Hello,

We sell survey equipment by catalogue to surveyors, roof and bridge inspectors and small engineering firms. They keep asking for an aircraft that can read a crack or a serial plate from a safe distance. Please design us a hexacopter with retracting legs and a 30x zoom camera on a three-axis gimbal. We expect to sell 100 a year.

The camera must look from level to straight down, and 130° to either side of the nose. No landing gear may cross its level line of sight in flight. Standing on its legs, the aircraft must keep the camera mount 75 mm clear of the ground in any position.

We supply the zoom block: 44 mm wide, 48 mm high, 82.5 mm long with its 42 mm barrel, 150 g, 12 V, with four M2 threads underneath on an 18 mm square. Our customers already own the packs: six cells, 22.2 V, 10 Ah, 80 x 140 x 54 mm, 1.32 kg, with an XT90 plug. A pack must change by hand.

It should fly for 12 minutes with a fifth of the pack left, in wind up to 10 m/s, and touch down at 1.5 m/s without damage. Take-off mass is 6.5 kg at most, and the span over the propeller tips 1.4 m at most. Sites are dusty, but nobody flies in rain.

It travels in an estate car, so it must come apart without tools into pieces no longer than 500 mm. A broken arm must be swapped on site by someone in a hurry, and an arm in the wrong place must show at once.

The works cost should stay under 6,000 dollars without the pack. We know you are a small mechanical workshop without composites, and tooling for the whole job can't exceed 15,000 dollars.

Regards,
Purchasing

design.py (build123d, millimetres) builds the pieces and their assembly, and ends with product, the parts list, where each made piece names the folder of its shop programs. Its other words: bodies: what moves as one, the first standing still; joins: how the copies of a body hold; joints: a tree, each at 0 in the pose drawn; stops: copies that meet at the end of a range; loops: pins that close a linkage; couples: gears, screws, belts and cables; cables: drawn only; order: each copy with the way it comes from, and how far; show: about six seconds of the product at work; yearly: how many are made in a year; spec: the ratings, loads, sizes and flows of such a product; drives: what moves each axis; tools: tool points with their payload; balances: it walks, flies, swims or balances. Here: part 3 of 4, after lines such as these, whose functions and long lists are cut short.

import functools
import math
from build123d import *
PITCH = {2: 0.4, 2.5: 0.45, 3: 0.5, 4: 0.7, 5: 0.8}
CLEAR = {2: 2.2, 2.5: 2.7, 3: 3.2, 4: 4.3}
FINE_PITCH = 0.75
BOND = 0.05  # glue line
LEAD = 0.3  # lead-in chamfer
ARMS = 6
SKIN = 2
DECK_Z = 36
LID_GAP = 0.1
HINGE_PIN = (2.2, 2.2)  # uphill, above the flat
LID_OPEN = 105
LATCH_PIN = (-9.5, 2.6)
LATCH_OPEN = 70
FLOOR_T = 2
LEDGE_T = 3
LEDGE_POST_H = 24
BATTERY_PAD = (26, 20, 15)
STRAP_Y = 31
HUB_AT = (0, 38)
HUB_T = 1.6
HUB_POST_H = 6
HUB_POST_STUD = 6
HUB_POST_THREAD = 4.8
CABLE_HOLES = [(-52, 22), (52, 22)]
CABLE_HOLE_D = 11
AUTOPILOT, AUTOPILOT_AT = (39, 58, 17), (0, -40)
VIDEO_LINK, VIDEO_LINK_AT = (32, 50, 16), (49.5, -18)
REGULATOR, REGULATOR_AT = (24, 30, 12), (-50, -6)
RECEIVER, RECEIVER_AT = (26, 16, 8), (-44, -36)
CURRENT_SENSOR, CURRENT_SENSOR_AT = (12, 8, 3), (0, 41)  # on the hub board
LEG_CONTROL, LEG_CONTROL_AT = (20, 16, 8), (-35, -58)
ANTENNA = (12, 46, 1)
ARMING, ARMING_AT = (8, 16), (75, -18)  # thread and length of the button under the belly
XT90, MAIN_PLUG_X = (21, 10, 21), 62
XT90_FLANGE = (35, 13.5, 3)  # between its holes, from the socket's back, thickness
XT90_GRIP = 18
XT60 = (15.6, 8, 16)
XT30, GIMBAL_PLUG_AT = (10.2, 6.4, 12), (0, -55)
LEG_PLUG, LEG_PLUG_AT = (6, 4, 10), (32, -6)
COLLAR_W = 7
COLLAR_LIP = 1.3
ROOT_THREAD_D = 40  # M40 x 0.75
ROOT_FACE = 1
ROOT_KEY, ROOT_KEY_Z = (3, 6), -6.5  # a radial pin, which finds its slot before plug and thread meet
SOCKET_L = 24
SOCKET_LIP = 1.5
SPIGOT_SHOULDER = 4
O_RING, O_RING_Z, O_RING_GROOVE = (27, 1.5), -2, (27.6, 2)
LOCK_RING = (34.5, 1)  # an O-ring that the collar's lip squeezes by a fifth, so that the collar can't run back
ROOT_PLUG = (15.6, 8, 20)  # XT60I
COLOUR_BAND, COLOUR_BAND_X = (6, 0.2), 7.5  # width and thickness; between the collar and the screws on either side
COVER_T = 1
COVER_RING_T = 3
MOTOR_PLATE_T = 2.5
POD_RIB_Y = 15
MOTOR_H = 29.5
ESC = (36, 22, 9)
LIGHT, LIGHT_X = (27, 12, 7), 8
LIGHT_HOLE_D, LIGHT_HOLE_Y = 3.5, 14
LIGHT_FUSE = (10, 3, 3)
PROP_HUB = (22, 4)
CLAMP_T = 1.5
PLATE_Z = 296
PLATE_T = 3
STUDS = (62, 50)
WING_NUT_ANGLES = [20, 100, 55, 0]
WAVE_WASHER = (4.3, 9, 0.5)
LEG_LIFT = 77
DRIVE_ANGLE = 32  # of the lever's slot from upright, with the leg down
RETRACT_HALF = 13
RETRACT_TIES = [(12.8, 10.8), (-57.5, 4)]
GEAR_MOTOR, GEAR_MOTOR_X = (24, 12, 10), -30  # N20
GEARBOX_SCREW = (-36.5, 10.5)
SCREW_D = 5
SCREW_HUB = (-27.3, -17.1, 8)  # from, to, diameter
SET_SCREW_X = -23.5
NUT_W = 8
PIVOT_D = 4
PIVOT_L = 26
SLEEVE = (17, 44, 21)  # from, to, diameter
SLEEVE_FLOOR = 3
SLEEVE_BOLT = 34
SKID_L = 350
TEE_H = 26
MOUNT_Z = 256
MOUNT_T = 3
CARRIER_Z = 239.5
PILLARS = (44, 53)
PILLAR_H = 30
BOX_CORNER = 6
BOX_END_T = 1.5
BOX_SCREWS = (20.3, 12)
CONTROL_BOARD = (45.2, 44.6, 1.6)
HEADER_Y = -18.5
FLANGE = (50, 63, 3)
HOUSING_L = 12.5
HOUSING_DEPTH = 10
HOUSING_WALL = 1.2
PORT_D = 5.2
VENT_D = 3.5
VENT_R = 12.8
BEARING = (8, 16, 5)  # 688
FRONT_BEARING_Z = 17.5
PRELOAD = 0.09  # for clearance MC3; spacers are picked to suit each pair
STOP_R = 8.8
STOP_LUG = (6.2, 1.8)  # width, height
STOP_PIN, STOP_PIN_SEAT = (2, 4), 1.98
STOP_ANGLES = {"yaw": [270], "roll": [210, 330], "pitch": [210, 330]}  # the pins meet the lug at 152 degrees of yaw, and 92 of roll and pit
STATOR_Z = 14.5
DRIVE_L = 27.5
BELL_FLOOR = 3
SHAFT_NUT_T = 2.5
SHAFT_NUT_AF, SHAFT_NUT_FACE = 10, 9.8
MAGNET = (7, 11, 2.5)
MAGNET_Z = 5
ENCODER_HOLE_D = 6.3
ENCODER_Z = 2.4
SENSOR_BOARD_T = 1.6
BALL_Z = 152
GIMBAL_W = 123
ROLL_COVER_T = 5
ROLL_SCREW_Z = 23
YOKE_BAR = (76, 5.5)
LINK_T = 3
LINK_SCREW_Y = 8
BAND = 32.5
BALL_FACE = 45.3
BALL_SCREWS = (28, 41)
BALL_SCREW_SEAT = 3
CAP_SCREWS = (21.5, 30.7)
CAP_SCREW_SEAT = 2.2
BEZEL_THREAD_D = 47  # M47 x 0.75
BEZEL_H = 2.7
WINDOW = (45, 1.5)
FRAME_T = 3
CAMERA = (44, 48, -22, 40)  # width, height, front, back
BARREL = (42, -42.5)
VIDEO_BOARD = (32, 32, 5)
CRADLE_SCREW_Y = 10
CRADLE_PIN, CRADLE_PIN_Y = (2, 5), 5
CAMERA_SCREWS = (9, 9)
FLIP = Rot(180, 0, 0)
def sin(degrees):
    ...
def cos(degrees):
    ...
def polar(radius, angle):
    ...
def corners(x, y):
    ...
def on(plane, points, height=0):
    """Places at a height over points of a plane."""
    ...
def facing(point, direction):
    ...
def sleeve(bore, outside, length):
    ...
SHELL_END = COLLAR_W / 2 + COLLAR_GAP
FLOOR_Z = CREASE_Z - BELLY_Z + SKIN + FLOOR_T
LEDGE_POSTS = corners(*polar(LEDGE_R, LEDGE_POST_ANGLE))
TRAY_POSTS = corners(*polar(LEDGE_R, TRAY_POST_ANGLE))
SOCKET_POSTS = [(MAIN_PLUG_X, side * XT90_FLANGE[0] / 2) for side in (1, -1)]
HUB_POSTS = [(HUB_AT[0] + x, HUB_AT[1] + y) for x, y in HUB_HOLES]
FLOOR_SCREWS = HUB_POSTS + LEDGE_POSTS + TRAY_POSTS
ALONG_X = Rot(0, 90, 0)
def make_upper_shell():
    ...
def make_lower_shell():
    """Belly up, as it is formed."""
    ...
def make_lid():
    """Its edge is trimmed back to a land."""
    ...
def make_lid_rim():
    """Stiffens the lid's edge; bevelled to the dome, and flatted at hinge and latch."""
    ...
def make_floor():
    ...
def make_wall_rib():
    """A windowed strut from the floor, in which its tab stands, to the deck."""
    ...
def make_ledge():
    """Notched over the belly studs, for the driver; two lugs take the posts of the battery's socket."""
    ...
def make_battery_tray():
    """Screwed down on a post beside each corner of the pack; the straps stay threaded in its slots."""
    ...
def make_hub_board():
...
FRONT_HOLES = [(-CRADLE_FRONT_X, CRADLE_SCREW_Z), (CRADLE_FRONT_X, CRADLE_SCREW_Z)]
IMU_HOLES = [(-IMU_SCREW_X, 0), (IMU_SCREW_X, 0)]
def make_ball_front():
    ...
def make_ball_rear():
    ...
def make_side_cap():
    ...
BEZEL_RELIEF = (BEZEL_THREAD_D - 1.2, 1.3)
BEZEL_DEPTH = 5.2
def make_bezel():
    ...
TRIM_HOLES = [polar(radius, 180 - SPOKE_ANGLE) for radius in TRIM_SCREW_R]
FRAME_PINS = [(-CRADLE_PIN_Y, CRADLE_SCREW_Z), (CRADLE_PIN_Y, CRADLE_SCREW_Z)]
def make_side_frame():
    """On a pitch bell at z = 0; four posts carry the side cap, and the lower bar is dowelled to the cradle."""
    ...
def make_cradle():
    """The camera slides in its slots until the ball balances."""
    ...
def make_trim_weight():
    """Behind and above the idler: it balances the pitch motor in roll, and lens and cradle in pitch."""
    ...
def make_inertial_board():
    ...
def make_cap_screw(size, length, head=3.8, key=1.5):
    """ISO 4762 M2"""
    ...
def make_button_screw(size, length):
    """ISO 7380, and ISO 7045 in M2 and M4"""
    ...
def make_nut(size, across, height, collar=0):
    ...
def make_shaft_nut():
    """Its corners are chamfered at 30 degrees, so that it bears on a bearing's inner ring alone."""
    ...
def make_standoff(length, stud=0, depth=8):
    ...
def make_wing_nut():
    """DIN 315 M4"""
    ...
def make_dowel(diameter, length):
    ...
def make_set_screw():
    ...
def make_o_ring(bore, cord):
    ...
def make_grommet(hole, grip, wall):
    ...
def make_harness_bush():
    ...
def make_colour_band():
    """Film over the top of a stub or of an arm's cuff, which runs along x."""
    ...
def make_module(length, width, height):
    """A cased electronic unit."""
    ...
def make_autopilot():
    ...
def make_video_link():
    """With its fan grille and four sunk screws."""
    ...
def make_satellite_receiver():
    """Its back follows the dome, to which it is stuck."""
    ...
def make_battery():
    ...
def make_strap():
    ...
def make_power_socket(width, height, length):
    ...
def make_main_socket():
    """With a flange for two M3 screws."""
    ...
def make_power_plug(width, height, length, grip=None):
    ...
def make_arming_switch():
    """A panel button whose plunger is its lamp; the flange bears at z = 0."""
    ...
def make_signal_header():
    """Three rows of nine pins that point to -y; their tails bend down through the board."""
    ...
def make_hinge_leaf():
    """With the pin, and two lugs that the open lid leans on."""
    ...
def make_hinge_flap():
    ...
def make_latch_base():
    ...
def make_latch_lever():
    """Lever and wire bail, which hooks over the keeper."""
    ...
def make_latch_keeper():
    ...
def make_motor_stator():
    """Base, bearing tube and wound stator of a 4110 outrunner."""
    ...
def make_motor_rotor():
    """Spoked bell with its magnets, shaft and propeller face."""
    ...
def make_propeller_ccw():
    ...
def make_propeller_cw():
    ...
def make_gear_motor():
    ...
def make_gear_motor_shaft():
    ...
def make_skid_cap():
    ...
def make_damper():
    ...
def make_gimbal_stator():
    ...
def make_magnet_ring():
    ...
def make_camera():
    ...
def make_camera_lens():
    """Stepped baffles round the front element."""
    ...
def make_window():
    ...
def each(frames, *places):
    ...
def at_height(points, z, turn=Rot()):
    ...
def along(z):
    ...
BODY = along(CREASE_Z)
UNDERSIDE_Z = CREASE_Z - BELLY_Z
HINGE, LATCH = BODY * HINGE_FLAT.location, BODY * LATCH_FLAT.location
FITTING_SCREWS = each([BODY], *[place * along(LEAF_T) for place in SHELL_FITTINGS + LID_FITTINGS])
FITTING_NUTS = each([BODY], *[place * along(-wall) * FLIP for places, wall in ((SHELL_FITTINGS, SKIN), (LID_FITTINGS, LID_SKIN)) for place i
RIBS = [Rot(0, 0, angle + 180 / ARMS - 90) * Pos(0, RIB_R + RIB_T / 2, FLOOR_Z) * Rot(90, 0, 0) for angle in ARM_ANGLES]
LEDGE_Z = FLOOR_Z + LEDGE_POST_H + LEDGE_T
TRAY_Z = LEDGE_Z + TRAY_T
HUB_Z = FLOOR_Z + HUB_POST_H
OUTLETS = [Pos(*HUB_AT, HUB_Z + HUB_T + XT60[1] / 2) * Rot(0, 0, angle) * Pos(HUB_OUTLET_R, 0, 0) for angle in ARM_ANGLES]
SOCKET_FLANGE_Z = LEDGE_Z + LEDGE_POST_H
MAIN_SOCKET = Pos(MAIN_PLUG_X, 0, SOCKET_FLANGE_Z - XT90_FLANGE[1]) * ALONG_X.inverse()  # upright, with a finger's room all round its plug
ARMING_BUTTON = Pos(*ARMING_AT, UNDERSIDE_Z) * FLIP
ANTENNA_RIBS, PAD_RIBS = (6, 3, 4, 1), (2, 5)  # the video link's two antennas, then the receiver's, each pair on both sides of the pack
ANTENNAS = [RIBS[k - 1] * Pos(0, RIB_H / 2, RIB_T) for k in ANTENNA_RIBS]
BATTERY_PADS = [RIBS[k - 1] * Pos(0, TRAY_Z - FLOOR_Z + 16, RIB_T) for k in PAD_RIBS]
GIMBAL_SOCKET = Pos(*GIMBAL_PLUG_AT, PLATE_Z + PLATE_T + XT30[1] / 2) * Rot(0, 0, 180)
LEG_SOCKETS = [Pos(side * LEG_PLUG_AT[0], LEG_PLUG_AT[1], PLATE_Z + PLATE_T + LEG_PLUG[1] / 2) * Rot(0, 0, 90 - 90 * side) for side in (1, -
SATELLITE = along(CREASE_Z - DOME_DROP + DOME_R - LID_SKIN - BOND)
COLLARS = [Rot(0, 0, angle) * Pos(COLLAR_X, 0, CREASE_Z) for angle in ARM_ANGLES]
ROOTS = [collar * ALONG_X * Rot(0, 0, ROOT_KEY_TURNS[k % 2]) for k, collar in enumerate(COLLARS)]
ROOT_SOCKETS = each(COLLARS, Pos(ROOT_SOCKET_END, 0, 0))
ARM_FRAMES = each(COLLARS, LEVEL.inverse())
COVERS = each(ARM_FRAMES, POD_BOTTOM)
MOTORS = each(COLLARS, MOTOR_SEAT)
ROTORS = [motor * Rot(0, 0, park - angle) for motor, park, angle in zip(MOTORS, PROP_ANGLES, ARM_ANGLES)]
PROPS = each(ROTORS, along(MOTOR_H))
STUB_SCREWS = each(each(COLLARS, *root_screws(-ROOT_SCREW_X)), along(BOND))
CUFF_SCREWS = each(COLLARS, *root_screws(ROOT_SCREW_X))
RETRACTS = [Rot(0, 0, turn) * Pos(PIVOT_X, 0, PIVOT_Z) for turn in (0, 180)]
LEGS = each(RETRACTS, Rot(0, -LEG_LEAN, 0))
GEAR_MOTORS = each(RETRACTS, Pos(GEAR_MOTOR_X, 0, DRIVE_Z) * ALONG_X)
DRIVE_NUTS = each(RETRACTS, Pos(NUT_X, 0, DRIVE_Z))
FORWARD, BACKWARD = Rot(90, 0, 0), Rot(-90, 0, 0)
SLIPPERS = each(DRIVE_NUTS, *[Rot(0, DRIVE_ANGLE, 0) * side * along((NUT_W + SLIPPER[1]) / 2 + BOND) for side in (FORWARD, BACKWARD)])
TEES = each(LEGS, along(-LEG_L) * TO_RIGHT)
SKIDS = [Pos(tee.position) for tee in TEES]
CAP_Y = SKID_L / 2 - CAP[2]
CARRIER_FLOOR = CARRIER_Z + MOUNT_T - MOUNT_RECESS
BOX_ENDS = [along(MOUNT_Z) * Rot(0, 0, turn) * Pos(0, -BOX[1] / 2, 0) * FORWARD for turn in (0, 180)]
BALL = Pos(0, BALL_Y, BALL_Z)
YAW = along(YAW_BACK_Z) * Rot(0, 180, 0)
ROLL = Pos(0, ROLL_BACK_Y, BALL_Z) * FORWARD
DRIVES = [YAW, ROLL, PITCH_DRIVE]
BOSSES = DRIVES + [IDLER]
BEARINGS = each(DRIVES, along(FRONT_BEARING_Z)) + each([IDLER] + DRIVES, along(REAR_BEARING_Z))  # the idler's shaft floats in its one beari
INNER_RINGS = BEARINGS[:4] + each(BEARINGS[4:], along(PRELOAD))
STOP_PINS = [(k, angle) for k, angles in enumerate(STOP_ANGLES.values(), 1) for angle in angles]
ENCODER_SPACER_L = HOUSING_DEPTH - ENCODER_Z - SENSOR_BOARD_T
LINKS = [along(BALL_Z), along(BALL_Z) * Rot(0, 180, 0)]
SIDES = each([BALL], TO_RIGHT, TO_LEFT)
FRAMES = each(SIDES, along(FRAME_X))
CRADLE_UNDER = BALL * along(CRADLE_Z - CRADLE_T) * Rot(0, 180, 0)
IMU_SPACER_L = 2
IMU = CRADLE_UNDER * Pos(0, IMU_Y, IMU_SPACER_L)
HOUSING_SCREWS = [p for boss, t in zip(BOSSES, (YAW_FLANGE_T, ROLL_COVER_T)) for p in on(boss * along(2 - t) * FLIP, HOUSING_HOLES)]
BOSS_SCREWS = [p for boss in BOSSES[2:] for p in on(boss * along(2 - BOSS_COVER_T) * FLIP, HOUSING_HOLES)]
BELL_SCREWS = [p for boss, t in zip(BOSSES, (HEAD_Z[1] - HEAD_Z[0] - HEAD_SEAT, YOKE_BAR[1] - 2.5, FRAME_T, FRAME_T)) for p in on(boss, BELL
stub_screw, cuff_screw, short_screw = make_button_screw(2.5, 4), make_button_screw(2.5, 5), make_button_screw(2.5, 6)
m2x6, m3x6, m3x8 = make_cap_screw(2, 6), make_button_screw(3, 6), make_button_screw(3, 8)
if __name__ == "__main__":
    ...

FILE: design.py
    arm_top, arm_bottom, collar, cap = make_arm_top(), make_arm_bottom(), make_collar(), make_skid_cap()
    band = make_colour_band()

    def copies(piece, places):
        return [place * piece for place in places]

    assembly = Compound(children=[
        BODY * Rot(0, 180, 0) * make_lower_shell(),  # Lower shell-1
        BODY * make_upper_shell(),  # Upper shell-1
        along(FLOOR_Z) * make_floor(),  # Floor-1
        *copies(make_wall_rib(), RIBS),  # Wall rib
        *copies(make_grommet(CABLE_HOLE_D, SKIN + FLOOR_T, 1.2), at_height(CABLE_HOLES, FLOOR_Z)),  # Grommet
        BODY * make_lid(),  # Lid-1
        BODY * along(DECK_Z + LID_GAP) * make_lid_rim(),  # Lid rim-1
        SATELLITE * make_satellite_receiver(),  # Satellite receiver-1
        HINGE * make_hinge_leaf(),  # Hinge leaf-1
        HINGE * make_hinge_flap(),  # Hinge flap-1
        LATCH * make_latch_base(),  # Latch base-1
        LATCH * make_latch_lever(),  # Latch lever-1
        LATCH * make_latch_keeper(),  # Latch keeper-1
        *copies(make_button_screw(2, 5), FITTING_SCREWS),  # Fitting screw
        *copies(make_nut(2, 4, 1.6), FITTING_NUTS),  # Fitting nut

        *copies(make_standoff(HUB_POST_H, HUB_POST_STUD, HUB_POST_THREAD), at_height(HUB_POSTS, HUB_Z, FLIP)),  # Hub post
        *copies(make_standoff(LEDGE_POST_H), at_height(LEDGE_POSTS + TRAY_POSTS, FLOOR_Z)),  # Ledge post
        *copies(m3x8, at_height(FLOOR_SCREWS, UNDERSIDE_Z, FLIP)),  # Floor screw
        Pos(*HUB_AT, HUB_Z) * make_hub_board(),  # Hub board-1
        *copies(make_nut(3, 5.5, 2.4), at_height(HUB_POSTS, HUB_Z + HUB_T)),  # Hub nut
        Pos(*CURRENT_SENSOR_AT, HUB_Z + HUB_T) * make_module(*CURRENT_SENSOR),  # Current sensor-1
        *copies(make_power_socket(*XT60), OUTLETS),  # Hub socket
        *copies(make_power_plug(*XT60), each(OUTLETS, Pos(XT60[2], 0, 0))),  # Arm plug
        Pos(*AUTOPILOT_AT, FLOOR_Z) * make_autopilot(),  # Autopilot-1
        Pos(*VIDEO_LINK_AT, FLOOR_Z) * make_video_link(),  # Video link-1
        Pos(*REGULATOR_AT, FLOOR_Z) * make_module(*REGULATOR),  # Regulator-1
        Pos(*RECEIVER_AT, FLOOR_Z) * make_module(*RECEIVER),  # Radio receiver-1
        Pos(*LEG_CONTROL_AT, FLOOR_Z) * make_module(*LEG_CONTROL),  # Leg controller-1
        *copies(make_ledge(), each([along(LEDGE_Z)], Rot(), Rot(0, 0, 180))),  # Ledge
        *copies(m3x8, at_height(LEDGE_POSTS, LEDGE_Z)),  # Ledge screw
        along(TRAY_Z) * make_battery_tray(),  # Battery tray-1
        *copies(make_button_screw(3, 10), at_height(TRAY_POSTS, TRAY_Z)),  # Tray screw
        *copies(make_module(*BATTERY_PAD), BATTERY_PADS),  # Battery pad
        along(TRAY_Z) * make_battery(),  # Battery-1
        *copies(make_strap(), at_height([(0, -STRAP_Y), (0, STRAP_Y)], TRAY_Z)),  # Battery strap
        *copies(make_standoff(LEDGE_POST_H), at_height(SOCKET_POSTS, LEDGE_Z)),  # Socket post
        *copies(m3x8, at_height(SOCKET_POSTS, LEDGE_Z - LEDGE_T, FLIP) + at_height(SOCKET_POSTS, SOCKET_FLANGE_Z + XT90_FLANGE[2])),  # Socket screw
        MAIN_SOCKET * make_main_socket(),  # Main socket-1
        MAIN_SOCKET * Pos(XT90[2], 0, 0) * make_power_plug(*XT90, XT90_GRIP),  # Battery plug-1
        ARMING_BUTTON * make_arming_switch(),  # Arming switch-1
        Pos(*ARMING_AT, FLOOR_Z) * make_nut(ARMING[0], SHAFT_NUT_AF, SHAFT_NUT_T),  # Panel nut-1
        *copies(make_module(*ANTENNA), ANTENNAS),  # Antenna

        *copies(make_arm_socket(), ROOTS),  # Arm socket
        *copies(make_dowel(*ROOT_KEY), each(ROOTS, KEY_HOLE * along(-ROOT_KEY[1] - 0.1))),  # Key pin
        *copies(stub_screw, STUB_SCREWS),  # Stub screw
        *copies(make_arm_spigot(), ROOTS),  # Arm spigot
        *copies(make_o_ring(*O_RING), each(ROOTS, along(O_RING_Z))),  # O-ring
        *copies(make_o_ring(*LOCK_RING), each(ROOTS, along(FLANGE_END + COLLAR_LIP / 2))),  # Collar O-ring
        *copies(make_plug_holder(), each(ROOTS, along(SOCKET_LIP - SOCKET_L), along(SPIGOT_SHOULDER))),  # Plug holder
        *copies(make_power_socket(*ROOT_PLUG), ROOT_SOCKETS),  # Root socket
        *copies(make_power_plug(*ROOT_PLUG), each(ROOT_SOCKETS, Pos(ROOT_PLUG[2], 0, 0))),  # Root plug
        *copies(collar, ROOTS[:4]),  # Black collar
        *copies(collar, ROOTS[4:]),  # Red collar
        *copies(band, each(COLLARS[4:], Pos(-COLOUR_BAND_X, 0, 0))),  # Red band
        *copies(band, each(COLLARS[::3], Pos(COLOUR_BAND_X, 0, 0)) + each(COLLARS[::3], Pos(-COLOUR_BAND_X, 0, 0))),  # Blue band
        *copies(arm_top, ARM_FRAMES),  # Arm top
        *copies(arm_bottom, ARM_FRAMES),  # Arm bottom
        *copies(cuff_screw, CUFF_SCREWS),  # Cuff screw
        *copies(make_pod_rib(), each(MOTORS, *[FORWARD * along(y - MOTOR_PLATE_T / 2) for y in (POD_RIB_Y, -POD_RIB_Y)])),  # Pod rib
        *copies(make_motor_plate(), MOTORS),  # Motor plate
        *copies(make_motor_stator(), MOTORS),  # Motor stator
        *copies(make_motor_rotor(), ROTORS),  # Motor rotor
        *copies(m3x6, each(MOTORS, *at_height(MOTOR_HOLES, -MOTOR_PLATE_T, FLIP))),  # Motor screw
        *copies(make_cover_ring(), each(COVERS, along(-SKIN - COVER_RING_T))),  # Cover ring
        *copies(make_pod_cover(), COVERS),  # Pod cover
        *copies(make_module(*ESC), each(COVERS, FLIP)),  # Speed controller
        *copies(make_button_screw(2, 6), each(COVERS, *at_height(COVER_HOLES, COVER_T))),  # Cover screw
        *copies(make_module(*LIGHT), each(COVERS[::3], Pos(LIGHT_X, 0, COVER_T))),  # Light
        *copies(make_grommet(LIGHT_HOLE_D, COVER_T, 0.4), each(COVERS[::3], Pos(0, LIGHT_HOLE_Y, COVER_T))),  # Pod grommet
        *copies(make_module(*LIGHT_FUSE), each(COVERS[::3], Pos(-LIGHT_FUSE[0], 8, -ESC[2]) * FLIP)),  # Pod fuse
        *copies(make_propeller_ccw(), PROPS[1::2]),  # Propeller CCW
        *copies(make_propeller_cw(), PROPS[::2]),  # Propeller CW
        *copies(make_prop_clamp(), each(PROPS, along(PROP_HUB[1]))),  # Propeller clamp
        *copies(make_button_screw(3, 10), each(PROPS, *at_height(PROP_HOLES, PROP_HUB[1] + CLAMP_T))),  # Propeller screw

        *copies(make_button_screw(4, 35), at_height(corners(*STUDS), FLOOR_Z)),  # Belly stud
        *copies(make_belly_post(), at_height(corners(*STUDS), PLATE_Z + PLATE_T)),  # Belly post
        along(PLATE_Z) * make_belly_plate(),  # Belly plate-1
        *copies(sleeve(*WAVE_WASHER), at_height(corners(*STUDS), PLATE_Z, FLIP)),  # Wave washer
        *copies(make_wing_nut(), [Pos(x, y, PLATE_Z - WAVE_WASHER[2]) * Rot(180, 0, turn) for (x, y), turn in zip(corners(*STUDS), WING_NUT_ANGLES)]),  # Wing nut
        GIMBAL_SOCKET * make_power_socket(*XT30),  # Gimbal socket-1
        GIMBAL_SOCKET * Pos(XT30[2], 0, 0) * make_power_plug(*XT30),  # Gimbal plug-1
        *copies(make_power_socket(*LEG_PLUG), LEG_SOCKETS),  # Leg socket
        *copies(make_power_plug(*LEG_PLUG), each(LEG_SOCKETS, Pos(LEG_PLUG[2], 0, 0))),  # Leg plug
        *copies(make_retract_front(), RETRACTS),  # Retract front
        *copies(make_retract_rear(), RETRACTS),  # Retract rear
        *copies(make_cap_screw(2, 20), each(RETRACTS, *on(Plane.XZ, RETRACT_TIES, RETRACT_HALF))),  # Retract tie
        *copies(make_button_screw(2.5, 8), each(RETRACTS, *on(Plane.XZ, [GEARBOX_SCREW], GEAR_MOTOR[1] / 2 + 8))),  # Gearbox screw
        *copies(make_button_screw(2.5, 8), at_height(RETRACT_SCREWS, PLATE_Z + PLATE_T)),  # Retract screw
        *copies(make_gear_motor(), GEAR_MOTORS),  # Gear motor
        *copies(make_gear_motor_shaft(), GEAR_MOTORS),  # Gear motor shaft
        *copies(make_lead_screw(), each(GEAR_MOTORS, along(SCREW_HUB[0] - GEAR_MOTOR_X))),  # Lead screw
        *copies(make_set_screw(), each(GEAR_MOTORS, facing((-SCREW_HUB[2] / 2, 0, SET_SCREW_X - GEAR_MOTOR_X), (-1, 0, 0)))),  # Set screw
        *copies(make_drive_nut(), each(DRIVE_NUTS, FORWARD)),  # Drive nut
        *copies(make_slipper(), SLIPPERS),  # Slipper
        *copies(make_pivot_bush(), each(RETRACTS, FORWARD * along(RETRACT_HALF), BACKWARD * along(RETRACT_HALF))),  # Pivot bush
        *copies(make_dowel(PIVOT_D, PIVOT_L), each(RETRACTS, FORWARD * along(-PIVOT_L / 2))),  # Pivot pin
        *copies(make_leg_lever(), LEGS),  # Leg lever
        *copies(make_leg_tube(), each(LEGS, along(-SLEEVE[0] - SLEEVE_FLOOR))),  # Leg tube
        *copies(make_button_screw(2.5, 25), each(LEGS, along(-SLEEVE_BOLT) * FORWARD * along(SLEEVE[2] / 2))),  # Leg bolt
        *copies(make_nut(2.5, 5, 2, 2.75), each(LEGS, along(-SLEEVE_BOLT) * BACKWARD * along(SLEEVE[2] / 2))),  # Leg nut
        *copies(make_tee_joint(), TEES),  # Tee joint
        *copies(make_button_screw(2.5, 10), each(TEES, *at_height(TEE_HOLES, TEE_FACE))),  # Tee bolt
        *copies(make_nut(2.5, 5, 2, 2.75), each(TEES, *at_height(TEE_HOLES, -TEE_FACE, FLIP))),  # Tee nut
        *copies(make_skid_tube(), each(SKIDS, FORWARD)),  # Skid tube
        *copies(cap, each(SKIDS, FORWARD * along(CAP_Y))),  # Red skid cap
        *copies(cap, each(SKIDS, BACKWARD * along(CAP_Y))),  # Black skid cap

        *copies(make_lower_damper_plate(), [Rot(0, 0, turn) * Pos(PILLARS[0], 0, CARRIER_Z + MOUNT_T) for turn in (0, 180)]),  # Lower damper plate
        *copies(make_damper(), at_height(DAMPERS, CARRIER_FLOOR)),  # Damper
        along(MOUNT_Z) * make_upper_damper_plate(),  # Upper damper plate-1
        *copies(make_standoff(PILLAR_H), at_height(corners(*PILLARS), CARRIER_FLOOR)),  # Pillar
        *copies(make_standoff(PLATE_Z - CARRIER_FLOOR - PILLAR_H, 6), at_height(corners(*PILLARS), CARRIER_FLOOR + PILLAR_H)),  # Pillar extension
        *copies(m3x6, at_height(corners(*PILLARS), CARRIER_Z, FLIP)),  # Pillar screw
        *copies(m3x8, at_height(corners(*PILLARS), PLATE_Z + PLATE_T)),  # Hanger screw
        along(MOUNT_Z) * make_control_box(),  # Control box-1
        along(MOUNT_Z) * make_box_lid(),  # Box lid-1
        along(MOUNT_Z + BOX_CORNER) * make_control_board(),  # Control board-1
        Pos(0, HEADER_Y, MOUNT_Z + BOX_CORNER + CONTROL_BOARD[2]) * make_signal_header(),  # Signal header-1
        BOX_ENDS[0] * make_box_front(),  # Box front-1
        BOX_ENDS[1] * make_box_rear(),  # Box rear-1
        *copies(make_button_screw(2, 6), each(BOX_ENDS, *at_height(BOX_PORTS, BOX_END_T))),  # Box screw
        YAW * make_yaw_flange(),  # Yaw flange-1
        along(MOUNT_Z - MOUNT_T - 1.5) * make_harness_bush(),  # Harness bush-1
        *copies(make_button_screw(2.5, 10), at_height(corners(*BOX_SCREWS), MOUNT_Z - MOUNT_T - FLANGE[2], FLIP)),  # Mount screw
        *copies(short_screw, at_height(FLANGE_HOLES, MOUNT_Z)),  # Flange screw

        *copies(make_drive_housing(), BOSSES),  # Drive housing
        *copies(make_grommet(PORT_D, HOUSING_WALL + 0.2, 0.4), each(BOSSES, HOUSING_PORT)),  # Port grommet
        *copies(make_grommet(VENT_D, HOUSING_L - HOUSING_DEPTH, 0.4), each(DRIVES, Pos(0, -VENT_R, HOUSING_L))),  # Stator grommet
        *copies(make_drive_bell(), BOSSES),  # Drive bell
        *copies(make_dowel(*STOP_PIN), [DRIVES[k - 1] * Pos(*polar(STOP_R, angle), SHOULDER_Z + 0.4) for k, angle in STOP_PINS]),  # Stop pin
        *copies(make_drive_shaft(), BOSSES),  # Drive shaft
        *copies(sleeve(BEARING[0], 10.6, BEARING[2]), INNER_RINGS),  # Bearing inner ring
        *copies(sleeve(10.7, BEARING[1], BEARING[2]), BEARINGS),  # Bearing outer ring
        *copies(make_bearing_spacer(), each(DRIVES, along(FRONT_BEARING_Z - SPACER_L))),  # Bearing spacer
        *copies(make_shaft_nut(), each(DRIVES, along(REAR_BEARING_Z + PRELOAD) * FLIP)),  # Shaft nut
        *copies(make_gimbal_stator(), each(DRIVES, along(STATOR_Z))),  # Gimbal stator
        *copies(make_magnet_ring(), each(DRIVES, along(DRIVE_L - BELL_FLOOR) * FLIP)),  # Magnet ring
        *copies(sleeve(*MAGNET), each(DRIVES, along(MAGNET_Z))),  # Encoder magnet
        *copies(make_encoder_board(), each(DRIVES, along(ENCODER_Z))),  # Encoder board
        *copies(make_grommet(ENCODER_HOLE_D, SENSOR_BOARD_T, 0.4), each(DRIVES, along(ENCODER_Z + SENSOR_BOARD_T))),  # Encoder grommet
        *copies(sleeve(CLEAR[2], 4, ENCODER_SPACER_L), each(DRIVES, *at_height(ENCODER_HOLES, ENCODER_Z + SENSOR_BOARD_T))),  # Encoder spacer
        *copies(make_button_screw(2, 10), each(DRIVES, *at_height(ENCODER_HOLES, ENCODER_Z, FLIP))),  # Encoder screw
        *copies(make_cap_screw(2, 8), HOUSING_SCREWS),  # Housing screw
        *copies(m2x6, BOSS_SCREWS),  # Boss screw
        *copies(short_screw, BELL_SCREWS),  # Bell screw
        along(BALL_Z) * make_rear_arm(),  # Rear arm-1
        ROLL * make_roll_cover(),  # Roll cover-1
        *copies(make_button_screw(2.5, 8), on(ROLL * along(1.5 - ROLL_COVER_T) * Rot(0, 180, 0), [(x, ROLL_SCREW_Z) for x in PAIR])),  # Roll cover screw
        ROLL * along(DRIVE_L) * make_yoke_bar(),  # Yoke bar-1

        *copies(make_yoke_link(), LINKS),  # Yoke link
        *copies(make_button_screw(2.5, 8), each(LINKS, *[Pos(YOKE_BAR[0] / 2 + LINK_T, YOKE_Y - YOKE_BAR[1] / 2, z) * ALONG_X for z in PAIR])),  # Link screw
        *copies(make_boss_cover(), BOSSES[2:]),  # Boss cover
        *copies(short_screw, each(LINKS, *[Pos(GIMBAL_W / 2, LINK_SCREW_Y, z) * ALONG_X for z in PAIR])),  # Tab screw

        *copies(make_side_frame(), FRAMES),  # Side frame
        BALL * along(CRADLE_Z) * make_cradle(),  # Cradle-1
        *copies(m2x6, each(FRAMES, Pos(-CRADLE_SCREW_Y, CRADLE_SCREW_Z), Pos(CRADLE_SCREW_Y, CRADLE_SCREW_Z))),  # Cradle screw
        *copies(make_dowel(*CRADLE_PIN), each(FRAMES, *at_height(FRAME_PINS, -FRAME_T - CRADLE_PIN[1] / 2))),  # Cradle pin
        BALL * make_camera(),  # Camera-1
        BALL * Pos(0, BARREL[1], 0) * FORWARD * make_camera_lens(),  # Camera lens-1
        BALL * Pos(0, CAMERA[3], 0) * BACKWARD * make_module(*VIDEO_BOARD),  # Video recorder-1
        *copies(make_button_screw(2, 8), on(CRADLE_UNDER, corners(*CAMERA_SCREWS))),  # Camera screw
        FRAMES[1] * make_trim_weight(),  # Trim weight-1
        *copies(m2x6, each(FRAMES[1:], *at_height(TRIM_HOLES, -FRAME_T, FLIP))),  # Trim screw
        IMU * make_inertial_board(),  # Inertial board-1
        *copies(sleeve(CLEAR[2], 4, IMU_SPACER_L), on(IMU, IMU_HOLES, -IMU_SPACER_L)),  # Inertial spacer
        *copies(make_button_screw(2, 6), on(IMU, IMU_HOLES, SENSOR_BOARD_T)),  # Inertial screw
        BALL * FORWARD * make_ball_front(),  # Ball front-1
        *copies(m2x6, on(BALL * FORWARD, FRONT_HOLES, BALL_FACE - 2.1)),  # Face screw
        BALL * FORWARD * along(BALL_FACE) * make_bezel(),  # Bezel-1
        BALL * FORWARD * along(BALL_FACE + BEZEL_H - LEAD - WINDOW[1]) * make_window(),  # Window-1
        BALL * BACKWARD * make_ball_rear(),  # Ball rear-1
        *copies(make_cap_screw(2, 8), on(BALL * BACKWARD, corners(*BALL_SCREWS), BALL_SCREW_SEAT)),  # Ball screw
        *copies(make_side_cap(), SIDES),  # Side cap
        *copies(m2x6, each(SIDES, *at_height(corners(*CAP_SCREWS), BAND + CAP_SCREW_SEAT))),  # Cap screw
    ])


# ---------------------------------------------------------------- product

def made(name, material, finish, **more):
    return {name: {"folder": name.lower().replace(" ", "_"), "material": material, "finish": finish, **more}}


def bought(names, what, finish=None, material=None, grams=None, **more):
    facts = {key: value for key, value in (("finish", finish), ("material", material), ("grams", grams)) if value}
    return {name: {"bought": what, **facts, **more} for name in names.split(", ")}


def thread(size, start, end, male=False, pitch=None):
    return {"male": male, "d": size, "pitch": pitch or PITCH[size], "from": list(start), "to": list(end)}


def names(piece, *numbers):
    return [f"{piece}-{number}" for number in numbers]


def share(piece, count, k=1):
    """The k-th run of so many copies."""
    return names(piece, *range(count * (k - 1) + 1, count * k + 1))


def spot(frame, x=0, y=0, z=0):
    return [round(v, 3) for v in (frame * Pos(x, y, z)).position]


def way(frame, x=0, y=0, z=1):
    return [round(v, 6) for v in (frame * Pos(x, y, z)).position - frame.position]


ALU, STRONG_ALU, SHEET_ALU = "aluminium 6061-T6", "aluminium 7075-T6", "aluminium 5052-H32"
LAMINATE, BLACK, WHITE, CARBON = "phenolic laminate", "#1d1d20 anodised aluminium", "white plastic", "#232426 plastic"
SCREW_BLACK, YELLOW = "blackened steel", "#e6b422 plastic"
ROOT_THREAD = dict(size=ROOT_THREAD_D, pitch=FINE_PITCH)
COLLAR_THREAD = [thread(start=(0, 0, -COLLAR_W / 2), end=(0, 0, FLANGE_END - COLLAR_RELIEF[1]), **ROOT_THREAD)]
SHAFT_THREAD_END = REAR_BEARING_Z + 1

PIECES = {
    **made("Lower shell", "ASA", WHITE), **made("Upper shell", "ASA", WHITE), **made("Lid", "ASA", WHITE),
    **made("Arm top", "ASA", WHITE), **made("Arm bottom", "ASA", WHITE),
    **made("Floor", LAMINATE, CARBON), **made("Wall rib", LAMINATE, CARBON), **made("Lid rim", LAMINATE, "#b5c49a plastic"), **made("Ledge", LAMINATE, CARBON),
    **made("Battery tray", LAMINATE, CARBON), **made("Motor plate", LAMINATE, CARBON), **made("Cover ring", SHEET_ALU, "aluminium"), **made("Belly plate", STRONG_ALU, BLACK),
    **made("Arm socket", ALU, "aluminium", threads=[thread(start=(0, 0, BOND - SHELL_END), end=(0, 0, ROOT_FACE), male=True, **ROOT_THREAD)]),
    **made("Arm spigot", ALU, "aluminium"), **made("Plug holder", LAMINATE, CARBON), **made("Pod rib", LAMINATE, CARBON),
    **made("Black collar", ALU, BLACK, folder="collar", threads=COLLAR_THREAD), **made("Red collar", ALU, "#b8232a anodised aluminium", folder="collar", threads=COLLAR_THREAD),
    **made("Pod cover", SHEET_ALU, BLACK), **made("Propeller clamp", SHEET_ALU, "aluminium"), **made("Belly post", ALU, "aluminium"),
    **made("Retract front", ALU, BLACK), **made("Retract rear", ALU, BLACK), **made("Leg lever", STRONG_ALU, BLACK), **made("Pivot bush", "brass C360", "brass"),
    **made("Lead screw", "stainless steel 303", "stainless steel", threads=[thread(SCREW_D, (0, 0, SCREW_HUB_L + SCREW_RELIEF[1]), (0, 0, SCREW_L), True)]),
    **made("Drive nut", "phosphor bronze", "bronze", threads=[thread(SCREW_D, (-NUT_W / 2, 0, 0), (NUT_W / 2, 0, 0))]), **made("Slipper", "stainless steel 303", "stainless steel"),
    **made("Leg tube", ALU, "#2a2b2d anodised aluminium"), **made("Skid tube", ALU, "#2a2b2d anodised aluminium"), **made("Tee joint", "PA6-GF30", "black plastic"),
    **made("Lower damper plate", LAMINATE, CARBON), **made("Upper damper plate", LAMINATE, "#3a3b40 plastic"), **made("Control box", "aluminium 6063-T6", "#4a4b48 anodised aluminium"),
    **made("Box front", SHEET_ALU, "#4a4b48 anodised aluminium"), **made("Box rear", SHEET_ALU, "#4a4b48 anodised aluminium"), **made("Box lid", "aluminium 6063-T6", "#4a4b48 anodised aluminium"),
    **made("Yaw flange", ALU, BLACK), **made("Drive housing", ALU, "#2c2d33 anodised aluminium"), **made("Drive bell", ALU, "#2c2d33 anodised aluminium"), **made("Bearing spacer", ALU, "aluminium"),
    **made("Drive shaft", STRONG_ALU, "aluminium", threads=[thread(BEARING[0], (0, 0, MAGNET_Z + MAGNET[2]), (0, 0, SHAFT_THREAD_END), True, FINE_PITCH)]),
    **made("Rear arm", ALU, BLACK), **made("Roll cover", ALU, BLACK), **made("Yoke bar", ALU, BLACK), **made("Yoke link", ALU, BLACK), **made("Boss cover", ALU, BLACK),
    **made("Side frame", ALU, BLACK), **made("Cradle", ALU, BLACK), **made("Trim weight", "brass C360", "brass"), **made("Ball rear", ALU, BLACK), **made("Side cap", ALU, BLACK),
    **made("Ball front", ALU, BLACK, threads=[thread(BEZEL_THREAD_D, (0, 0, -CRADLE_FRONT), (0, 0, BALL_FACE), pitch=FINE_PITCH)]),
    **made("Bezel", ALU, BLACK, threads=[thread(BEZEL_THREAD_D, (0, 0, 0.5 - BEZEL_DEPTH), (0, 0, -BEZEL_RELIEF[1]), True, FINE_PITCH)]),
    **made("Hub board", "FR4", "black plastic"), **made("Control board", "FR4", "green plastic"),
    **made("Encoder board", "FR4", "green plastic"), **made("Inertial board", "FR4", "green plastic"),

    # Liquid threadlocker cracks ASA: every screw through a skin has a dry nylon patch, and is seated with 0.08 N m, under 15 MPa beneath its head.
    # The other screws and nuts without a lock go in with medium threadlocker, which is no join of its own
    **bought("Stub screw", "ISO7380 M2.5x4", SCREW_BLACK),  # ends inside the socket's wall, so that the spigot's nose slides by
    **bought("Cuff screw", "ISO7380 M2.5x5", SCREW_BLACK), **bought("Flange screw, Bell screw, Tab screw", "ISO7380 M2.5x6", SCREW_BLACK),
    **bought("Retract screw, Gearbox screw", "ISO7380 M2.5x8"), **bought("Roll cover screw, Link screw", "ISO7380 M2.5x8", SCREW_BLACK),
    **bought("Tee bolt, Mount screw", "ISO7380 M2.5x10", SCREW_BLACK), **bought("Leg bolt", "ISO7380 M2.5x25", SCREW_BLACK),
    **bought("Pillar screw, Motor screw", "ISO7380 M3x6"),
    **bought("Floor screw, Ledge screw, Socket screw, Hanger screw", "ISO7380 M3x8"), **bought("Propeller screw, Tray screw", "ISO7380 M3x10"),
    **bought("Fitting screw", "ISO7045 M2x5", SCREW_BLACK), **bought("Cover screw, Box screw, Inertial screw", "ISO7045 M2x6", SCREW_BLACK),
    **bought("Camera screw", "ISO7045 M2x8"), **bought("Encoder screw", "ISO7045 M2x10"),
    **bought("Boss screw, Cradle screw, Trim screw, Face screw", "ISO4762 M2x6", SCREW_BLACK), **bought("Cap screw", "ISO4762 M2x6"),
    **bought("Housing screw, Ball screw", "ISO4762 M2x8", SCREW_BLACK), **bought("Retract tie", "ISO4762 M2x20", SCREW_BLACK),
    **bought("Belly stud", "ISO7045 M4x35"), **bought("Wing nut", "DIN315 M4"), **bought("Wave washer", "DIN137 M4"),
    **bought("Fitting nut", "ISO4032 M2"), **bought("Hub nut", "ISO4032 M3"), **bought("Leg nut, Tee nut", "ISO10511 M2.5", SCREW_BLACK),
    **bought("Set screw", "ISO4026 M2x3"), **bought("Key pin", "ISO2338 3x6"), **bought("Pivot pin", "ISO2338 4x26"), **bought("O-ring", "ORING 27x1.5"),
    **bought("Stop pin", "ISO2338 2x4"), **bought("Cradle pin", "ISO2338 2x5"), **bought("Collar O-ring", "ORING 34.5x1"), **bought("Bearing inner ring, Bearing outer ring", "BEARING 688"),
    **bought("Shaft nut, Panel nut", "panel nut M8 x 0.75, 10 across flats", "brass", "brass", 0.8, threads=[thread(BEARING[0], (0, 0, 0), (0, 0, SHAFT_NUT_T), pitch=FINE_PITCH)]),
    **bought("Hub post", "hex standoff M3 x 6, male and female", "brass", "brass", 1.3,
             threads=[thread(3, (0, 0, HUB_POST_H - HUB_POST_THREAD), (0, 0, HUB_POST_H)), thread(3, (0, 0, 0), (0, 0, -HUB_POST_STUD), True)]),
    **bought("Ledge post, Socket post", "hex standoff M3 x 24", BLACK, "aluminium", 1.3, threads=[thread(3, (0, 0, 0), (0, 0, LEDGE_POST_H))]),
    **bought("Pillar", "hex standoff M3 x 30, blackened", "#1d1d20 paint", "brass", 4.9, threads=[thread(3, (0, 0, 0), (0, 0, PILLAR_H))]),
    **bought("Pillar extension", "hex standoff M3 x 25, male and female", BLACK, "aluminium", 1.7, threads=[thread(3, (0, 0, 17), (0, 0, 25)), thread(3, (0, 0, 0), (0, 0, -6), True)]),
    **bought("Encoder spacer", "nylon spacer 2.2 x 4 x 6", WHITE, "nylon", 0.1), **bought("Inertial spacer", "nylon spacer 2.2 x 4 x 2", WHITE, "nylon", 0.05),
    **bought("Grommet", "cable grommet for an 11 mm hole", "black rubber", "rubber EPDM", 0.5),
    **bought("Port grommet", "cable grommet for a 5.2 mm hole", "black rubber", "rubber EPDM", 0.03), **bought("Stator grommet, Pod grommet", "cable grommet for a 3.5 mm hole", "black rubber", "rubber EPDM", 0.03),
    **bought("Encoder grommet", "cable grommet for a 6.3 mm hole", "black rubber", "rubber EPDM", 0.04),
    **bought("Harness bush", "flanged rubber cable bush for an 8 mm hole", "black rubber", "rubber EPDM", 0.2),
    **bought("Damper", "gimbal damper ball 14.5 x 12", "white rubber", "silicone", 1.2),
    **bought("Red skid cap", "skid end buffer 25 x 31", "#e8503c rubber", "rubber EPDM", 9), **bought("Black skid cap", "skid end buffer 25 x 31", "black rubber", "rubber EPDM", 9),
    **bought("Hinge leaf, Hinge flap", "brass stop hinge 30 x 27, 105 degrees", "brass", "brass", 4),
    **bought("Latch base, Latch lever", "miniature draw latch", "stainless steel", "stainless steel", 1.3),
    **bought("Latch keeper", "keeper for a miniature draw latch", "stainless steel", "stainless steel", 0.8),
    **bought("Battery", "lithium polymer pack 6S 22.2 V 10 Ah 25C, with protection, thermistor and balance lead", "#30343c plastic", "plastic", 1320),
    **bought("Battery strap", "hook and loop strap 20 x 400", "black fabric", "fabric", 7, flexible=True),
    **bought("Battery pad", "self-adhesive foam block 26 x 20 x 15", "black rubber", "foam", 1),
    **bought("Main socket", "XT90E panel socket 90 A, 120 A peak", YELLOW, "nylon", 10), **bought("Battery plug", "XT90-S anti-spark plug 90 A, 120 A peak", YELLOW, "nylon", 7),
    **bought("Hub socket", "XT60I board socket 30 A, with signal pin", YELLOW, "nylon", 4), **bought("Arm plug", "XT60I plug 30 A, with signal pin", YELLOW, "nylon", 3.5),
    **bought("Root socket", "XT60I cable socket 30 A, with signal pin and hood", YELLOW, "nylon", 4), **bought("Root plug", "XT60I plug 30 A, with signal pin and hood", YELLOW, "nylon", 4),
    **bought("Gimbal socket", "XT30 socket 15 A", YELLOW, "nylon", 1.2), **bought("Gimbal plug", "XT30 plug 15 A", YELLOW, "nylon", 1),
    **bought("Leg socket", "two-pole wire socket 3 A, 2.5 mm pitch", "black plastic", "nylon", 0.3), **bought("Leg plug", "two-pole wire plug 3 A, 2.5 mm pitch", "black plastic", "nylon", 0.3),
    **bought("Signal header", "pin header 3 x 9, 2.54 mm, right angle", "black plastic", "plastic", 2.5),
    **bought("Autopilot", "flight controller with inertial sensors and barometer, 5 V 3 W", "aluminium", "aluminium", 46),
    **bought("Video link", "HD video and telemetry transmitter 12 V 7 W, Ethernet input, with fan", "aluminium", "aluminium", 55),
    **bought("Regulator", "step-down regulator 6S to 12 V 5 A, current limited", "#9aa0a6 paint", "aluminium", 24),
    **bought("Radio receiver", "radio control receiver 2.4 GHz 5 V", "black plastic", "plastic", 8),
    **bought("Leg controller", "retract controller, two channels 12 V 1 A, with current cut-off", "black plastic", "plastic", 7),
    **bought("Arming switch", "push button switch 5 V with lamp, M8 x 0.75", "stainless steel", "stainless steel", 5, threads=[thread(ARMING[0], (0, 0, 0), (0, 0, -ARMING[1]), True, FINE_PITCH)]),
    **bought("Antenna", "self-adhesive dipole antenna 2.4 and 5.8 GHz, with coaxial lead and U.FL plug", "black plastic", "plastic", 2),
    **bought("Pod fuse", "sleeved solder-in fuse 0.5 A 125 V", "green plastic", "plastic", 0.3),
    **bought("Current sensor", "current shunt 0.2 milliohm 5 W with amplifier, for circuit boards", "black plastic", "plastic", 1),
    **bought("Red band", "self-adhesive vinyl strip 57 x 6, red", "#b8232a plastic", "plastic", 0.1),
    **bought("Blue band", "self-adhesive vinyl strip 57 x 6, blue", "#2460b0 plastic", "plastic", 0.1),
    **bought("Satellite receiver", "GNSS receiver with compass 5 V", "black plastic", "plastic", 30),
    **bought("Speed controller", "brushless speed controller 6S 40 A", "#20242c plastic", "plastic", 22),
    **bought("Light", "navigation light LED 22 V 1 W", "#b87a2c plastic", "plastic", 4),
    **bought("Motor stator", "brushless outrunner motor 4110, 400 rpm/V, 22.2 V 400 W", "copper", "steel", 82, threads=[thread(3, (x, y, 0), (x, y, 5)) for x, y in MOTOR_HOLES]),
    **bought("Motor rotor", "brushless outrunner motor 4110, 400 rpm/V, 22.2 V 400 W", "#9a9ca0 paint", "aluminium", 56,
             threads=[thread(3, (x, y, MOTOR_H), (x, y, MOTOR_H - 6)) for x, y in PROP_HOLES]),
    **bought("Propeller CCW", "carbon propeller 15 x 5.5, anticlockwise", CARBON, "carbon fibre", 21), **bought("Propeller CW", "carbon propeller 15 x 5.5, clockwise", CARBON, "carbon fibre", 21),
    **bought("Gear motor", "N20 gear motor 12 V 1 W, 150:1, 200 rpm", "steel", "steel", 9.5), **bought("Gear motor shaft", "N20 gear motor 12 V 1 W, 150:1, 200 rpm", "steel", "steel", 0.7),
    **bought("Gimbal stator", "frameless brushless gimbal motor 3208, 12 V 6 W", "copper", "steel", 23), **bought("Magnet ring", "frameless brushless gimbal motor 3208, 12 V 6 W", "steel", "steel", 14),
    **bought("Encoder magnet", "diametric ring magnet 11 x 7 x 2.5, NdFeB N48", "steel", "steel", 1.1),
    **bought("Camera", "zoom camera block 30x, 4.5 to 135 mm, 12 V 3 W", "black plastic", "plastic", 135,
             threads=[thread(2, (x, y, CRADLE_Z), (x, y, CRADLE_Z + 5)) for x, y in corners(*CAMERA_SCREWS)]),
    **bought("Camera lens", "zoom camera block 30x, 4.5 to 135 mm, 12 V 3 W", "#9fb4cc paint", "glass", 15),
    **bought("Video recorder", "H.264 encoder and recorder module for zoom blocks, LVDS in, single-pair Ethernet out, 64 GB, 12 V 1 W", "green plastic", "plastic", 6),
    **bought("Window", "coated glass window 45 x 1.5", "clear", "glass", 6),
}

SIX, SIDE_NAMES, AXES = range(1, ARMS + 1), {1: "right", 2: "left"}, {1: "yaw", 2: "roll", 3: "pitch"}
COLLAR_NAMES = share("Black collar", 4) + share("Red collar", 2)
STUB_BANDS = share("Red band", 2) + share("Blue band", 2, 2)  # the first two blue bands are on the lit arms
PROP_NAMES = [f"Propeller {'CCW' if k % 2 else 'CW'}-{k // 2 + 1}" for k in range(ARMS)]


def bearings_of(k):
    return [k, k + len(BOSSES)] if k in AXES else [k]


def stop_pins_of(k):
    return [f"Stop pin-{number}" for number, (drive, _) in enumerate(STOP_PINS, 1) if drive == k]


def fixed_side(k):
    motor = [f"{piece}-{k}" for piece in ("Stator grommet", "Gimbal stator", "Encoder board", "Encoder grommet")] + share("Encoder spacer", 2, k) + share("Encoder screw", 2, k)
    return [f"Drive housing-{k}", f"Port grommet-{k}", *names("Bearing outer ring", *bearings_of(k))] + motor * (k in AXES)


def turning_side(k):
    motor = [f"{piece}-{k}" for piece in ("Bearing spacer", "Shaft nut", "Magnet ring", "Encoder magnet")] + stop_pins_of(k)
    return [f"Drive bell-{k}", f"Drive shaft-{k}", *names("Bearing inner ring", *bearings_of(k)), *share("Bell screw", 4, k)] + motor * (k in AXES)


BODIES = {
    "frame": ["Lower shell-1"],
    "lid": ["Lid-1", "Lid rim-1", "Satellite receiver-1", "Hinge flap-1", "Latch keeper-1", *share("Fitting screw", 4, 2), *share("Fitting nut", 4, 2)],
    "latch": ["Latch lever-1"],
    **{f"rotor {k}": [f"Motor rotor-{k}", PROP_NAMES[k - 1], f"Propeller clamp-{k}", *share("Propeller screw", 2, k)] for k in SIX},
    **{f"{side} leg": [f"{piece}-{k}" for piece in ("Leg lever", "Pivot pin", "Leg tube", "Leg bolt", "Leg nut", "Tee joint", "Skid tube", "Red skid cap", "Black skid cap")]
       + share("Tee bolt", 2, k) + share("Tee nut", 2, k) for k, side in SIDE_NAMES.items()},
    **{f"{side} nut": [f"Drive nut-{k}"] for k, side in SIDE_NAMES.items()},
    **{f"{side} slippers": share("Slipper", 2, k) for k, side in SIDE_NAMES.items()},
    **{f"{side} screw": [f"Lead screw-{k}", f"Gear motor shaft-{k}", f"Set screw-{k}"] for k, side in SIDE_NAMES.items()},
    "rear arm": ["Rear arm-1", "Roll cover-1", *share("Roll cover screw", 2), *share("Housing screw", 4, 2), *turning_side(1), *fixed_side(2)],
    "yoke": ["Yoke bar-1", *share("Yoke link", 2), *share("Boss cover", 2), *share("Link screw", 4), *share("Tab screw", 4), *share("Boss screw", 8),
             *turning_side(2), *fixed_side(3), *fixed_side(4)],
    "ball": [f"{piece}-1" for piece in ("Ball front", "Ball rear", "Bezel", "Window", "Cradle", "Camera", "Camera lens", "Video recorder", "Trim weight", "Inertial board")]
    + [copy for piece, count in (("Side frame", 2), ("Side cap", 2), ("Cradle screw", 4), ("Cradle pin", 4), ("Camera screw", 4), ("Inertial spacer", 2), ("Inertial screw", 2),
                                 ("Trim screw", 2), ("Face screw", 2), ("Ball screw", 4), ("Cap screw", 8)) for copy in share(piece, count)] + turning_side(3) + turning_side(4),
}

JOINS = [
    ["Upper shell-1", "Lower shell-1", "glue"], ["Floor-1", "Lower shell-1", "glue"], ["Lid rim-1", "Lid-1", "glue"], ["Satellite receiver-1", "Lid-1", "glue"],
    *[[band, "Upper shell-1", "glue"] for band in STUB_BANDS], ["Blue band-1", "Arm top-1", "glue"], ["Blue band-2", "Arm top-4", "glue"],
    *[[f"Wall rib-{k}", other, "glue"] for k in SIX for other in ("Floor-1", "Upper shell-1")],
    *[[f"Fitting nut-{k}", "Upper shell-1" if k < 5 else "Lid-1", "glue"] for k in range(1, 9)],
    *[[grommet, "Lower shell-1", "snap"] for grommet in share("Grommet", 2)],
    *[[f"{piece}-{k}", f"Wall rib-{rib}", "glue"] for piece, ribs in (("Antenna", ANTENNA_RIBS), ("Battery pad", PAD_RIBS)) for k, rib in enumerate(ribs, 1)],
    *[[f"{unit}-1", "Floor-1", "glue"] for unit in ("Autopilot", "Video link", "Regulator", "Radio receiver", "Leg controller")],
    *[[strap, other, "tie"] for strap in share("Battery strap", 2) for other in ("Battery-1", "Battery tray-1")],
    ["Battery plug-1", "Main socket-1", "press"], ["Gimbal socket-1", "Belly plate-1", "glue"], ["Gimbal plug-1", "Gimbal socket-1", "press"],
    *[join for k in SIDE_NAMES for join in ([f"Leg socket-{k}", "Belly plate-1", "glue"], [f"Leg plug-{k}", f"Leg socket-{k}", "press"])],
    *[[f"{a}-{k}", b if b.endswith("-1") else f"{b}-{k}", how] for k in SIX for a, b, how in (
        ("Hub socket", "Hub board-1", "solder"), ("Arm plug", "Hub socket", "press"), ("Arm socket", "Lower shell-1", "glue"), ("Arm socket", "Upper shell-1", "glue"),
        ("Key pin", "Arm socket", "glue"), ("Root plug", "Root socket", "press"), ("Arm top", "Arm bottom", "glue"), ("Arm spigot", "Arm top", "glue"), ("Arm spigot", "Arm bottom", "glue"),
        ("Motor plate", "Arm top", "glue"), ("Motor plate", "Arm bottom", "glue"), ("Cover ring", "Arm bottom", "glue"), ("Speed controller", "Pod cover", "glue"))],
    *[[holder, f"{other}-{k}", "glue"] for k in SIX for holder, others in zip(share("Plug holder", 2, k), (("Arm socket", "Root socket"), ("Arm spigot", "Root plug"))) for other in others],
    *[[rib, f"{other}-{k}", "glue"] for k in SIX for rib in share("Pod rib", 2, k) for other in ("Cover ring", "Motor plate")],
    *[[f"{a}-{light}", f"{b}-{k}", how] for light, k in ((1, 1), (2, 4)) for a, b, how in (("Light", "Pod cover", "glue"), ("Pod grommet", "Pod cover", "snap"), ("Pod fuse", "Speed controller", "glue"))],
    *[[f"{a}-{k}", f"{b}-{k}", how] for k in SIDE_NAMES for a, b, how in (("Pivot pin", "Leg lever", "glue"), ("Red skid cap", "Skid tube", "press"), ("Black skid cap", "Skid tube", "press"))],
    *[[f"Tee joint-{k}", f"{tube} tube-{k}", "clamp"] for k in SIDE_NAMES for tube in ("Leg", "Skid")],
    *[[bush, f"Retract {half}-{k}", "glue"] for k in SIDE_NAMES for bush, half in zip(share("Pivot bush", 2, k), ("front", "rear"))],
    *[[f"Damper-{k + 1}", plate, "snap"] for k, (x, _) in enumerate(DAMPERS) for plate in ("Upper damper plate-1", f"Lower damper plate-{1 if x > 0 else 2}")],
    ["Harness bush-1", "Yaw flange-1", "press"], ["Signal header-1", "Control board-1", "solder"], ["Current sensor-1", "Hub board-1", "solder"], ["Window-1", "Bezel-1", "glue"],
    ["Camera lens-1", "Camera-1", "glue"],  # the lens comes fitted in the bought camera
    *[[f"{a}-{k}", f"{b}-{k}", how] for k in range(1, 5) for a, b, how in (("Drive shaft", "Drive bell", "press"), ("Port grommet", "Drive housing", "snap"))],
    *[[f"Bearing outer ring-{b}", f"Drive housing-{k}", "glue"] for k in range(1, 5) for b in bearings_of(k)],
    *[[pin, f"Drive bell-{k}", "press"] for k in AXES for pin in stop_pins_of(k)],
    *[[pin, "Cradle-1", "glue"] for pin in share("Cradle pin", 4)], ["Video recorder-1", "Camera-1", "glue"],
    *[[f"{a}-{k}", f"{b}-{k}", "glue"] for k in AXES for a, b in (("Gimbal stator", "Drive housing"), ("Magnet ring", "Drive bell"), ("Encoder magnet", "Drive shaft"))],
    *[[f"{a}-{k}", f"{b}-{k}", "snap"] for k in AXES for a, b in (("Stator grommet", "Drive housing"), ("Encoder grommet", "Encoder board"))],
]

LUG_ANGLE = math.degrees(math.asin((STOP_LUG[0] + STOP_PIN[0]) / 2 / STOP_R))
GIMBAL_STOPS = [{"joint": axis, "at": side * round(STOP_ANGLES[axis][0] - 90 - LUG_ANGLE, 1), "between": [stop_pins_of(k)[min(side, 0)], f"Drive housing-{k}"]}
                for k, axis in AXES.items() for side in (1, -1)]
NUT_TRAVEL = NUT_X - NUT_UP_X
JOINTS = [
    {"name": "yaw", "type": "hinge", "on": "frame", "moves": "rear arm", "at": spot(YAW, z=FRONT_BEARING_Z), "axis": [0, 0, 1], "range": [-150, 150]},
    {"name": "roll", "type": "hinge", "on": "rear arm", "moves": "yoke", "at": spot(ROLL, z=FRONT_BEARING_Z), "axis": [0, 1, 0], "range": [-85, 85]},
    {"name": "pitch", "type": "hinge", "on": "yoke", "moves": "ball", "at": spot(BALL), "axis": [1, 0, 0], "range": [-90, 90]},
    *[{"name": f"rotor {k}", "type": "hinge", "on": "frame", "moves": f"rotor {k}", "at": spot(MOTORS[k - 1], z=MOTOR_H / 2), "axis": [0, 0, (-1) ** k]} for k in SIX],
    *[joint for (k, side), retract in zip(SIDE_NAMES.items(), RETRACTS) for joint in (
        {"name": f"{side} leg", "type": "hinge", "on": "frame", "moves": f"{side} leg", "at": spot(retract), "axis": way(retract, 0, -1, 0), "range": [0, LEG_LIFT], "lifted": True},
        {"name": f"{side} nut", "type": "slide", "on": "frame", "moves": f"{side} nut", "at": spot(DRIVE_NUTS[k - 1]), "axis": way(retract, -1, 0, 0)},
        {"name": f"{side} slippers", "type": "slide", "on": f"{side} leg", "moves": f"{side} slippers", "at": spot(DRIVE_NUTS[k - 1]),
         "axis": way(retract, sin(DRIVE_ANGLE), 0, cos(DRIVE_ANGLE))},
        {"name": f"{side} screw", "type": "hinge", "on": "frame", "moves": f"{side} screw", "at": spot(GEAR_MOTORS[k - 1]), "axis": way(retract, 1, 0, 0)})],
    {"name": "latch", "type": "hinge", "on": "frame", "moves": "latch", "at": spot(LATCH, 0, *LATCH_PIN), "axis": way(LATCH, 1, 0, 0), "range": [0, LATCH_OPEN],
     "holds_by": ["Latch base-1", "Latch lever-1"]},
    {"name": "lid", "type": "hinge", "on": "frame", "moves": "lid", "at": spot(HINGE, 0, *HINGE_PIN), "axis": way(HINGE, 1, 0, 0), "range": [0, LID_OPEN],
     "after": {"latch": LATCH_OPEN}, "holds_by": "hand"},
]


def put(copies, direction=None, travel=40, **more):
    step = {"put": [copies] if isinstance(copies, str) else list(copies), **more}
    return {**step, "from": direction, "travel": travel} if direction else step


def group(name, *steps):
    return {"group": name, "steps": list(steps)}


def one_by_one(copies, places, travel=12):
    return [put(copy, way(place), travel) for copy, place in zip(copies, places)]


ABOVE, BELOW, AHEAD, BEHIND = [0, 0, 1], [0, 0, -1], [0, -1, 0], [0, 1, 0]


def socket_steps(k):
    root = ROOTS[k - 1]
    return [group(f"socket {k}", put(f"Arm socket-{k}"), put(f"Plug holder-{2 * k - 1}", way(root), 30), put(f"Root socket-{k}", way(root), 30), put(f"Key pin-{k}", way(root, 1, 0, 0), 8)),
            put(f"@socket {k}", ABOVE, 30)]


def arm_steps(k):
    root, arm, cover, outlet, side = ROOTS[k - 1], ARM_FRAMES[k - 1], COVERS[k - 1], OUTLETS[k - 1], k // 3 + 1
    light = [put([f"Light-{side}", f"Pod grommet-{side}"], way(cover), 10), put(f"Pod fuse-{side}", way(cover, z=-1), 10)] if k in (1, 4) else []
    band = [put(f"Blue band-{side}", ABOVE, 10)] if k in (1, 4) else []
    return [
        group(f"root {k}", put(f"Arm spigot-{k}"), put(f"O-ring-{k}", way(root, z=-1), 20), put(f"Collar O-ring-{k}", way(root), 20), put(COLLAR_NAMES[k - 1], way(root), 30),
              put(f"Plug holder-{2 * k}", way(root), 20), put(f"Root plug-{k}", way(root), 40)),
        group(f"cover {k}", put(f"Pod cover-{k}"), put(f"Speed controller-{k}", way(cover, z=-1), 10), *light),
        group(f"arm {k}", put(f"Arm bottom-{k}"), put(f"Cover ring-{k}", way(arm)), put(share("Pod rib", 2, k), way(cover, z=-1)), put(f"@root {k}", ABOVE),
              put(f"Motor plate-{k}", ABOVE), put(f"Arm top-{k}", ABOVE),
              *one_by_one(share("Cuff screw", 4, k), CUFF_SCREWS[4 * k - 4:]), *band, put([f"Motor stator-{k}", f"Motor rotor-{k}"], ABOVE),
              put(share("Motor screw", 4, k), BELOW), put(f"@cover {k}", way(cover), 20), put(share("Cover screw", 3, k), way(cover), 10)),
        put(f"@arm {k}", way(root), 20),
        put(f"Arm plug-{k}", path=[way(outlet, XT60[2] / 2 + 0.5, 0, 0), [0, 0, 12], way(outlet, -25, 0, 0), [0, 0, 90]]),
    ]


def leg_steps(k):
    retract, leg, tee = RETRACTS[k - 1], LEGS[k - 1], TEES[k - 1]
    out, front, rear, (bush_a, bush_b) = way(retract, 1, 0, 0), way(retract, 0, -1, 0), way(retract, 0, 1, 0), share("Pivot bush", 2, k)
    return [
        group(f"screw drive {k}", put([f"Gear motor-{k}", f"Gear motor shaft-{k}"]), put(f"Lead screw-{k}", out, 12), put(f"Set screw-{k}", ABOVE, 5), put(f"Drive nut-{k}", out, 12),
              *one_by_one(share("Slipper", 2, k), SLIPPERS[2 * k - 2:]),
              put(f"Leg lever-{k}", way(leg, -cos(LEVER_SLOT_ANGLE), 0, -sin(LEVER_SLOT_ANGLE)), 20), put(f"Pivot pin-{k}", front, PIVOT_L)),
        group(f"front half {k}", put(f"Retract front-{k}"), put(bush_a, front, 8)),
        group(f"skid {k}", put(f"Tee joint-{k}"), put(f"Skid tube-{k}", AHEAD, SKID_L), put(f"Leg tube-{k}", way(tee, 0, 1, 0), TEE_H),
              put(share("Tee bolt", 2, k), way(tee), 14), put(share("Tee nut", 2, k), way(tee, z=-1), 8), put(f"Red skid cap-{k}", AHEAD, 30), put(f"Black skid cap-{k}", BEHIND, 30)),
        group(f"leg {k}", put(f"Retract rear-{k}"), put(bush_b, rear, 8), put(f"@screw drive {k}", front, 25), put(f"@front half {k}", front, 20),
              put(share("Retract tie", 2, k), front, 24), put(f"Gearbox screw-{k}", front, 10),
              put(f"@skid {k}", way(leg, z=-1), 30), put(f"Leg bolt-{k}", front, 30), put(f"Leg nut-{k}", rear, 8)),
    ]


def drive_steps(k):
    front, back = way(BOSSES[k - 1]), way(BOSSES[k - 1], z=-1)
    rings = [put([f"Bearing outer ring-{b}", f"Bearing inner ring-{b}"], front if b in AXES else back, 25) for b in bearings_of(k)]
    rotor = [put(f"Drive bell-{k}"), put(f"Drive shaft-{k}", front, 25)]
    housing = [put(f"Drive housing-{k}"), put(f"Port grommet-{k}", way(BOSSES[k - 1], 0, 1, 0), 8)]
    if k not in AXES:
        return [group(f"bell {k}", *rotor), group(f"drive {k}", *housing, *rings, put(f"@bell {k}", front, 25))]
    return [
        group(f"bell {k}", *rotor, put(stop_pins_of(k), front, 8), put(f"Magnet ring-{k}", back, 22)),
        group(f"encoder {k}", put(f"Encoder board-{k}"), put(f"Encoder grommet-{k}", back, 5)),
        group(f"drive {k}", *housing, rings[0], put(f"Stator grommet-{k}", front, 14), put(f"Gimbal stator-{k}", front, 14), put(f"@bell {k}", front, 25),
              put(f"Bearing spacer-{k}", back, 20), rings[1], put(f"Shaft nut-{k}", back, 14), put(f"Encoder magnet-{k}", back, 10),
              put(share("Encoder spacer", 2, k), back, 12), put(f"@encoder {k}", back, 10), put(share("Encoder screw", 2, k), back, 15)),
    ]


RIGHT, LEFT = [1, 0, 0], [-1, 0, 0]
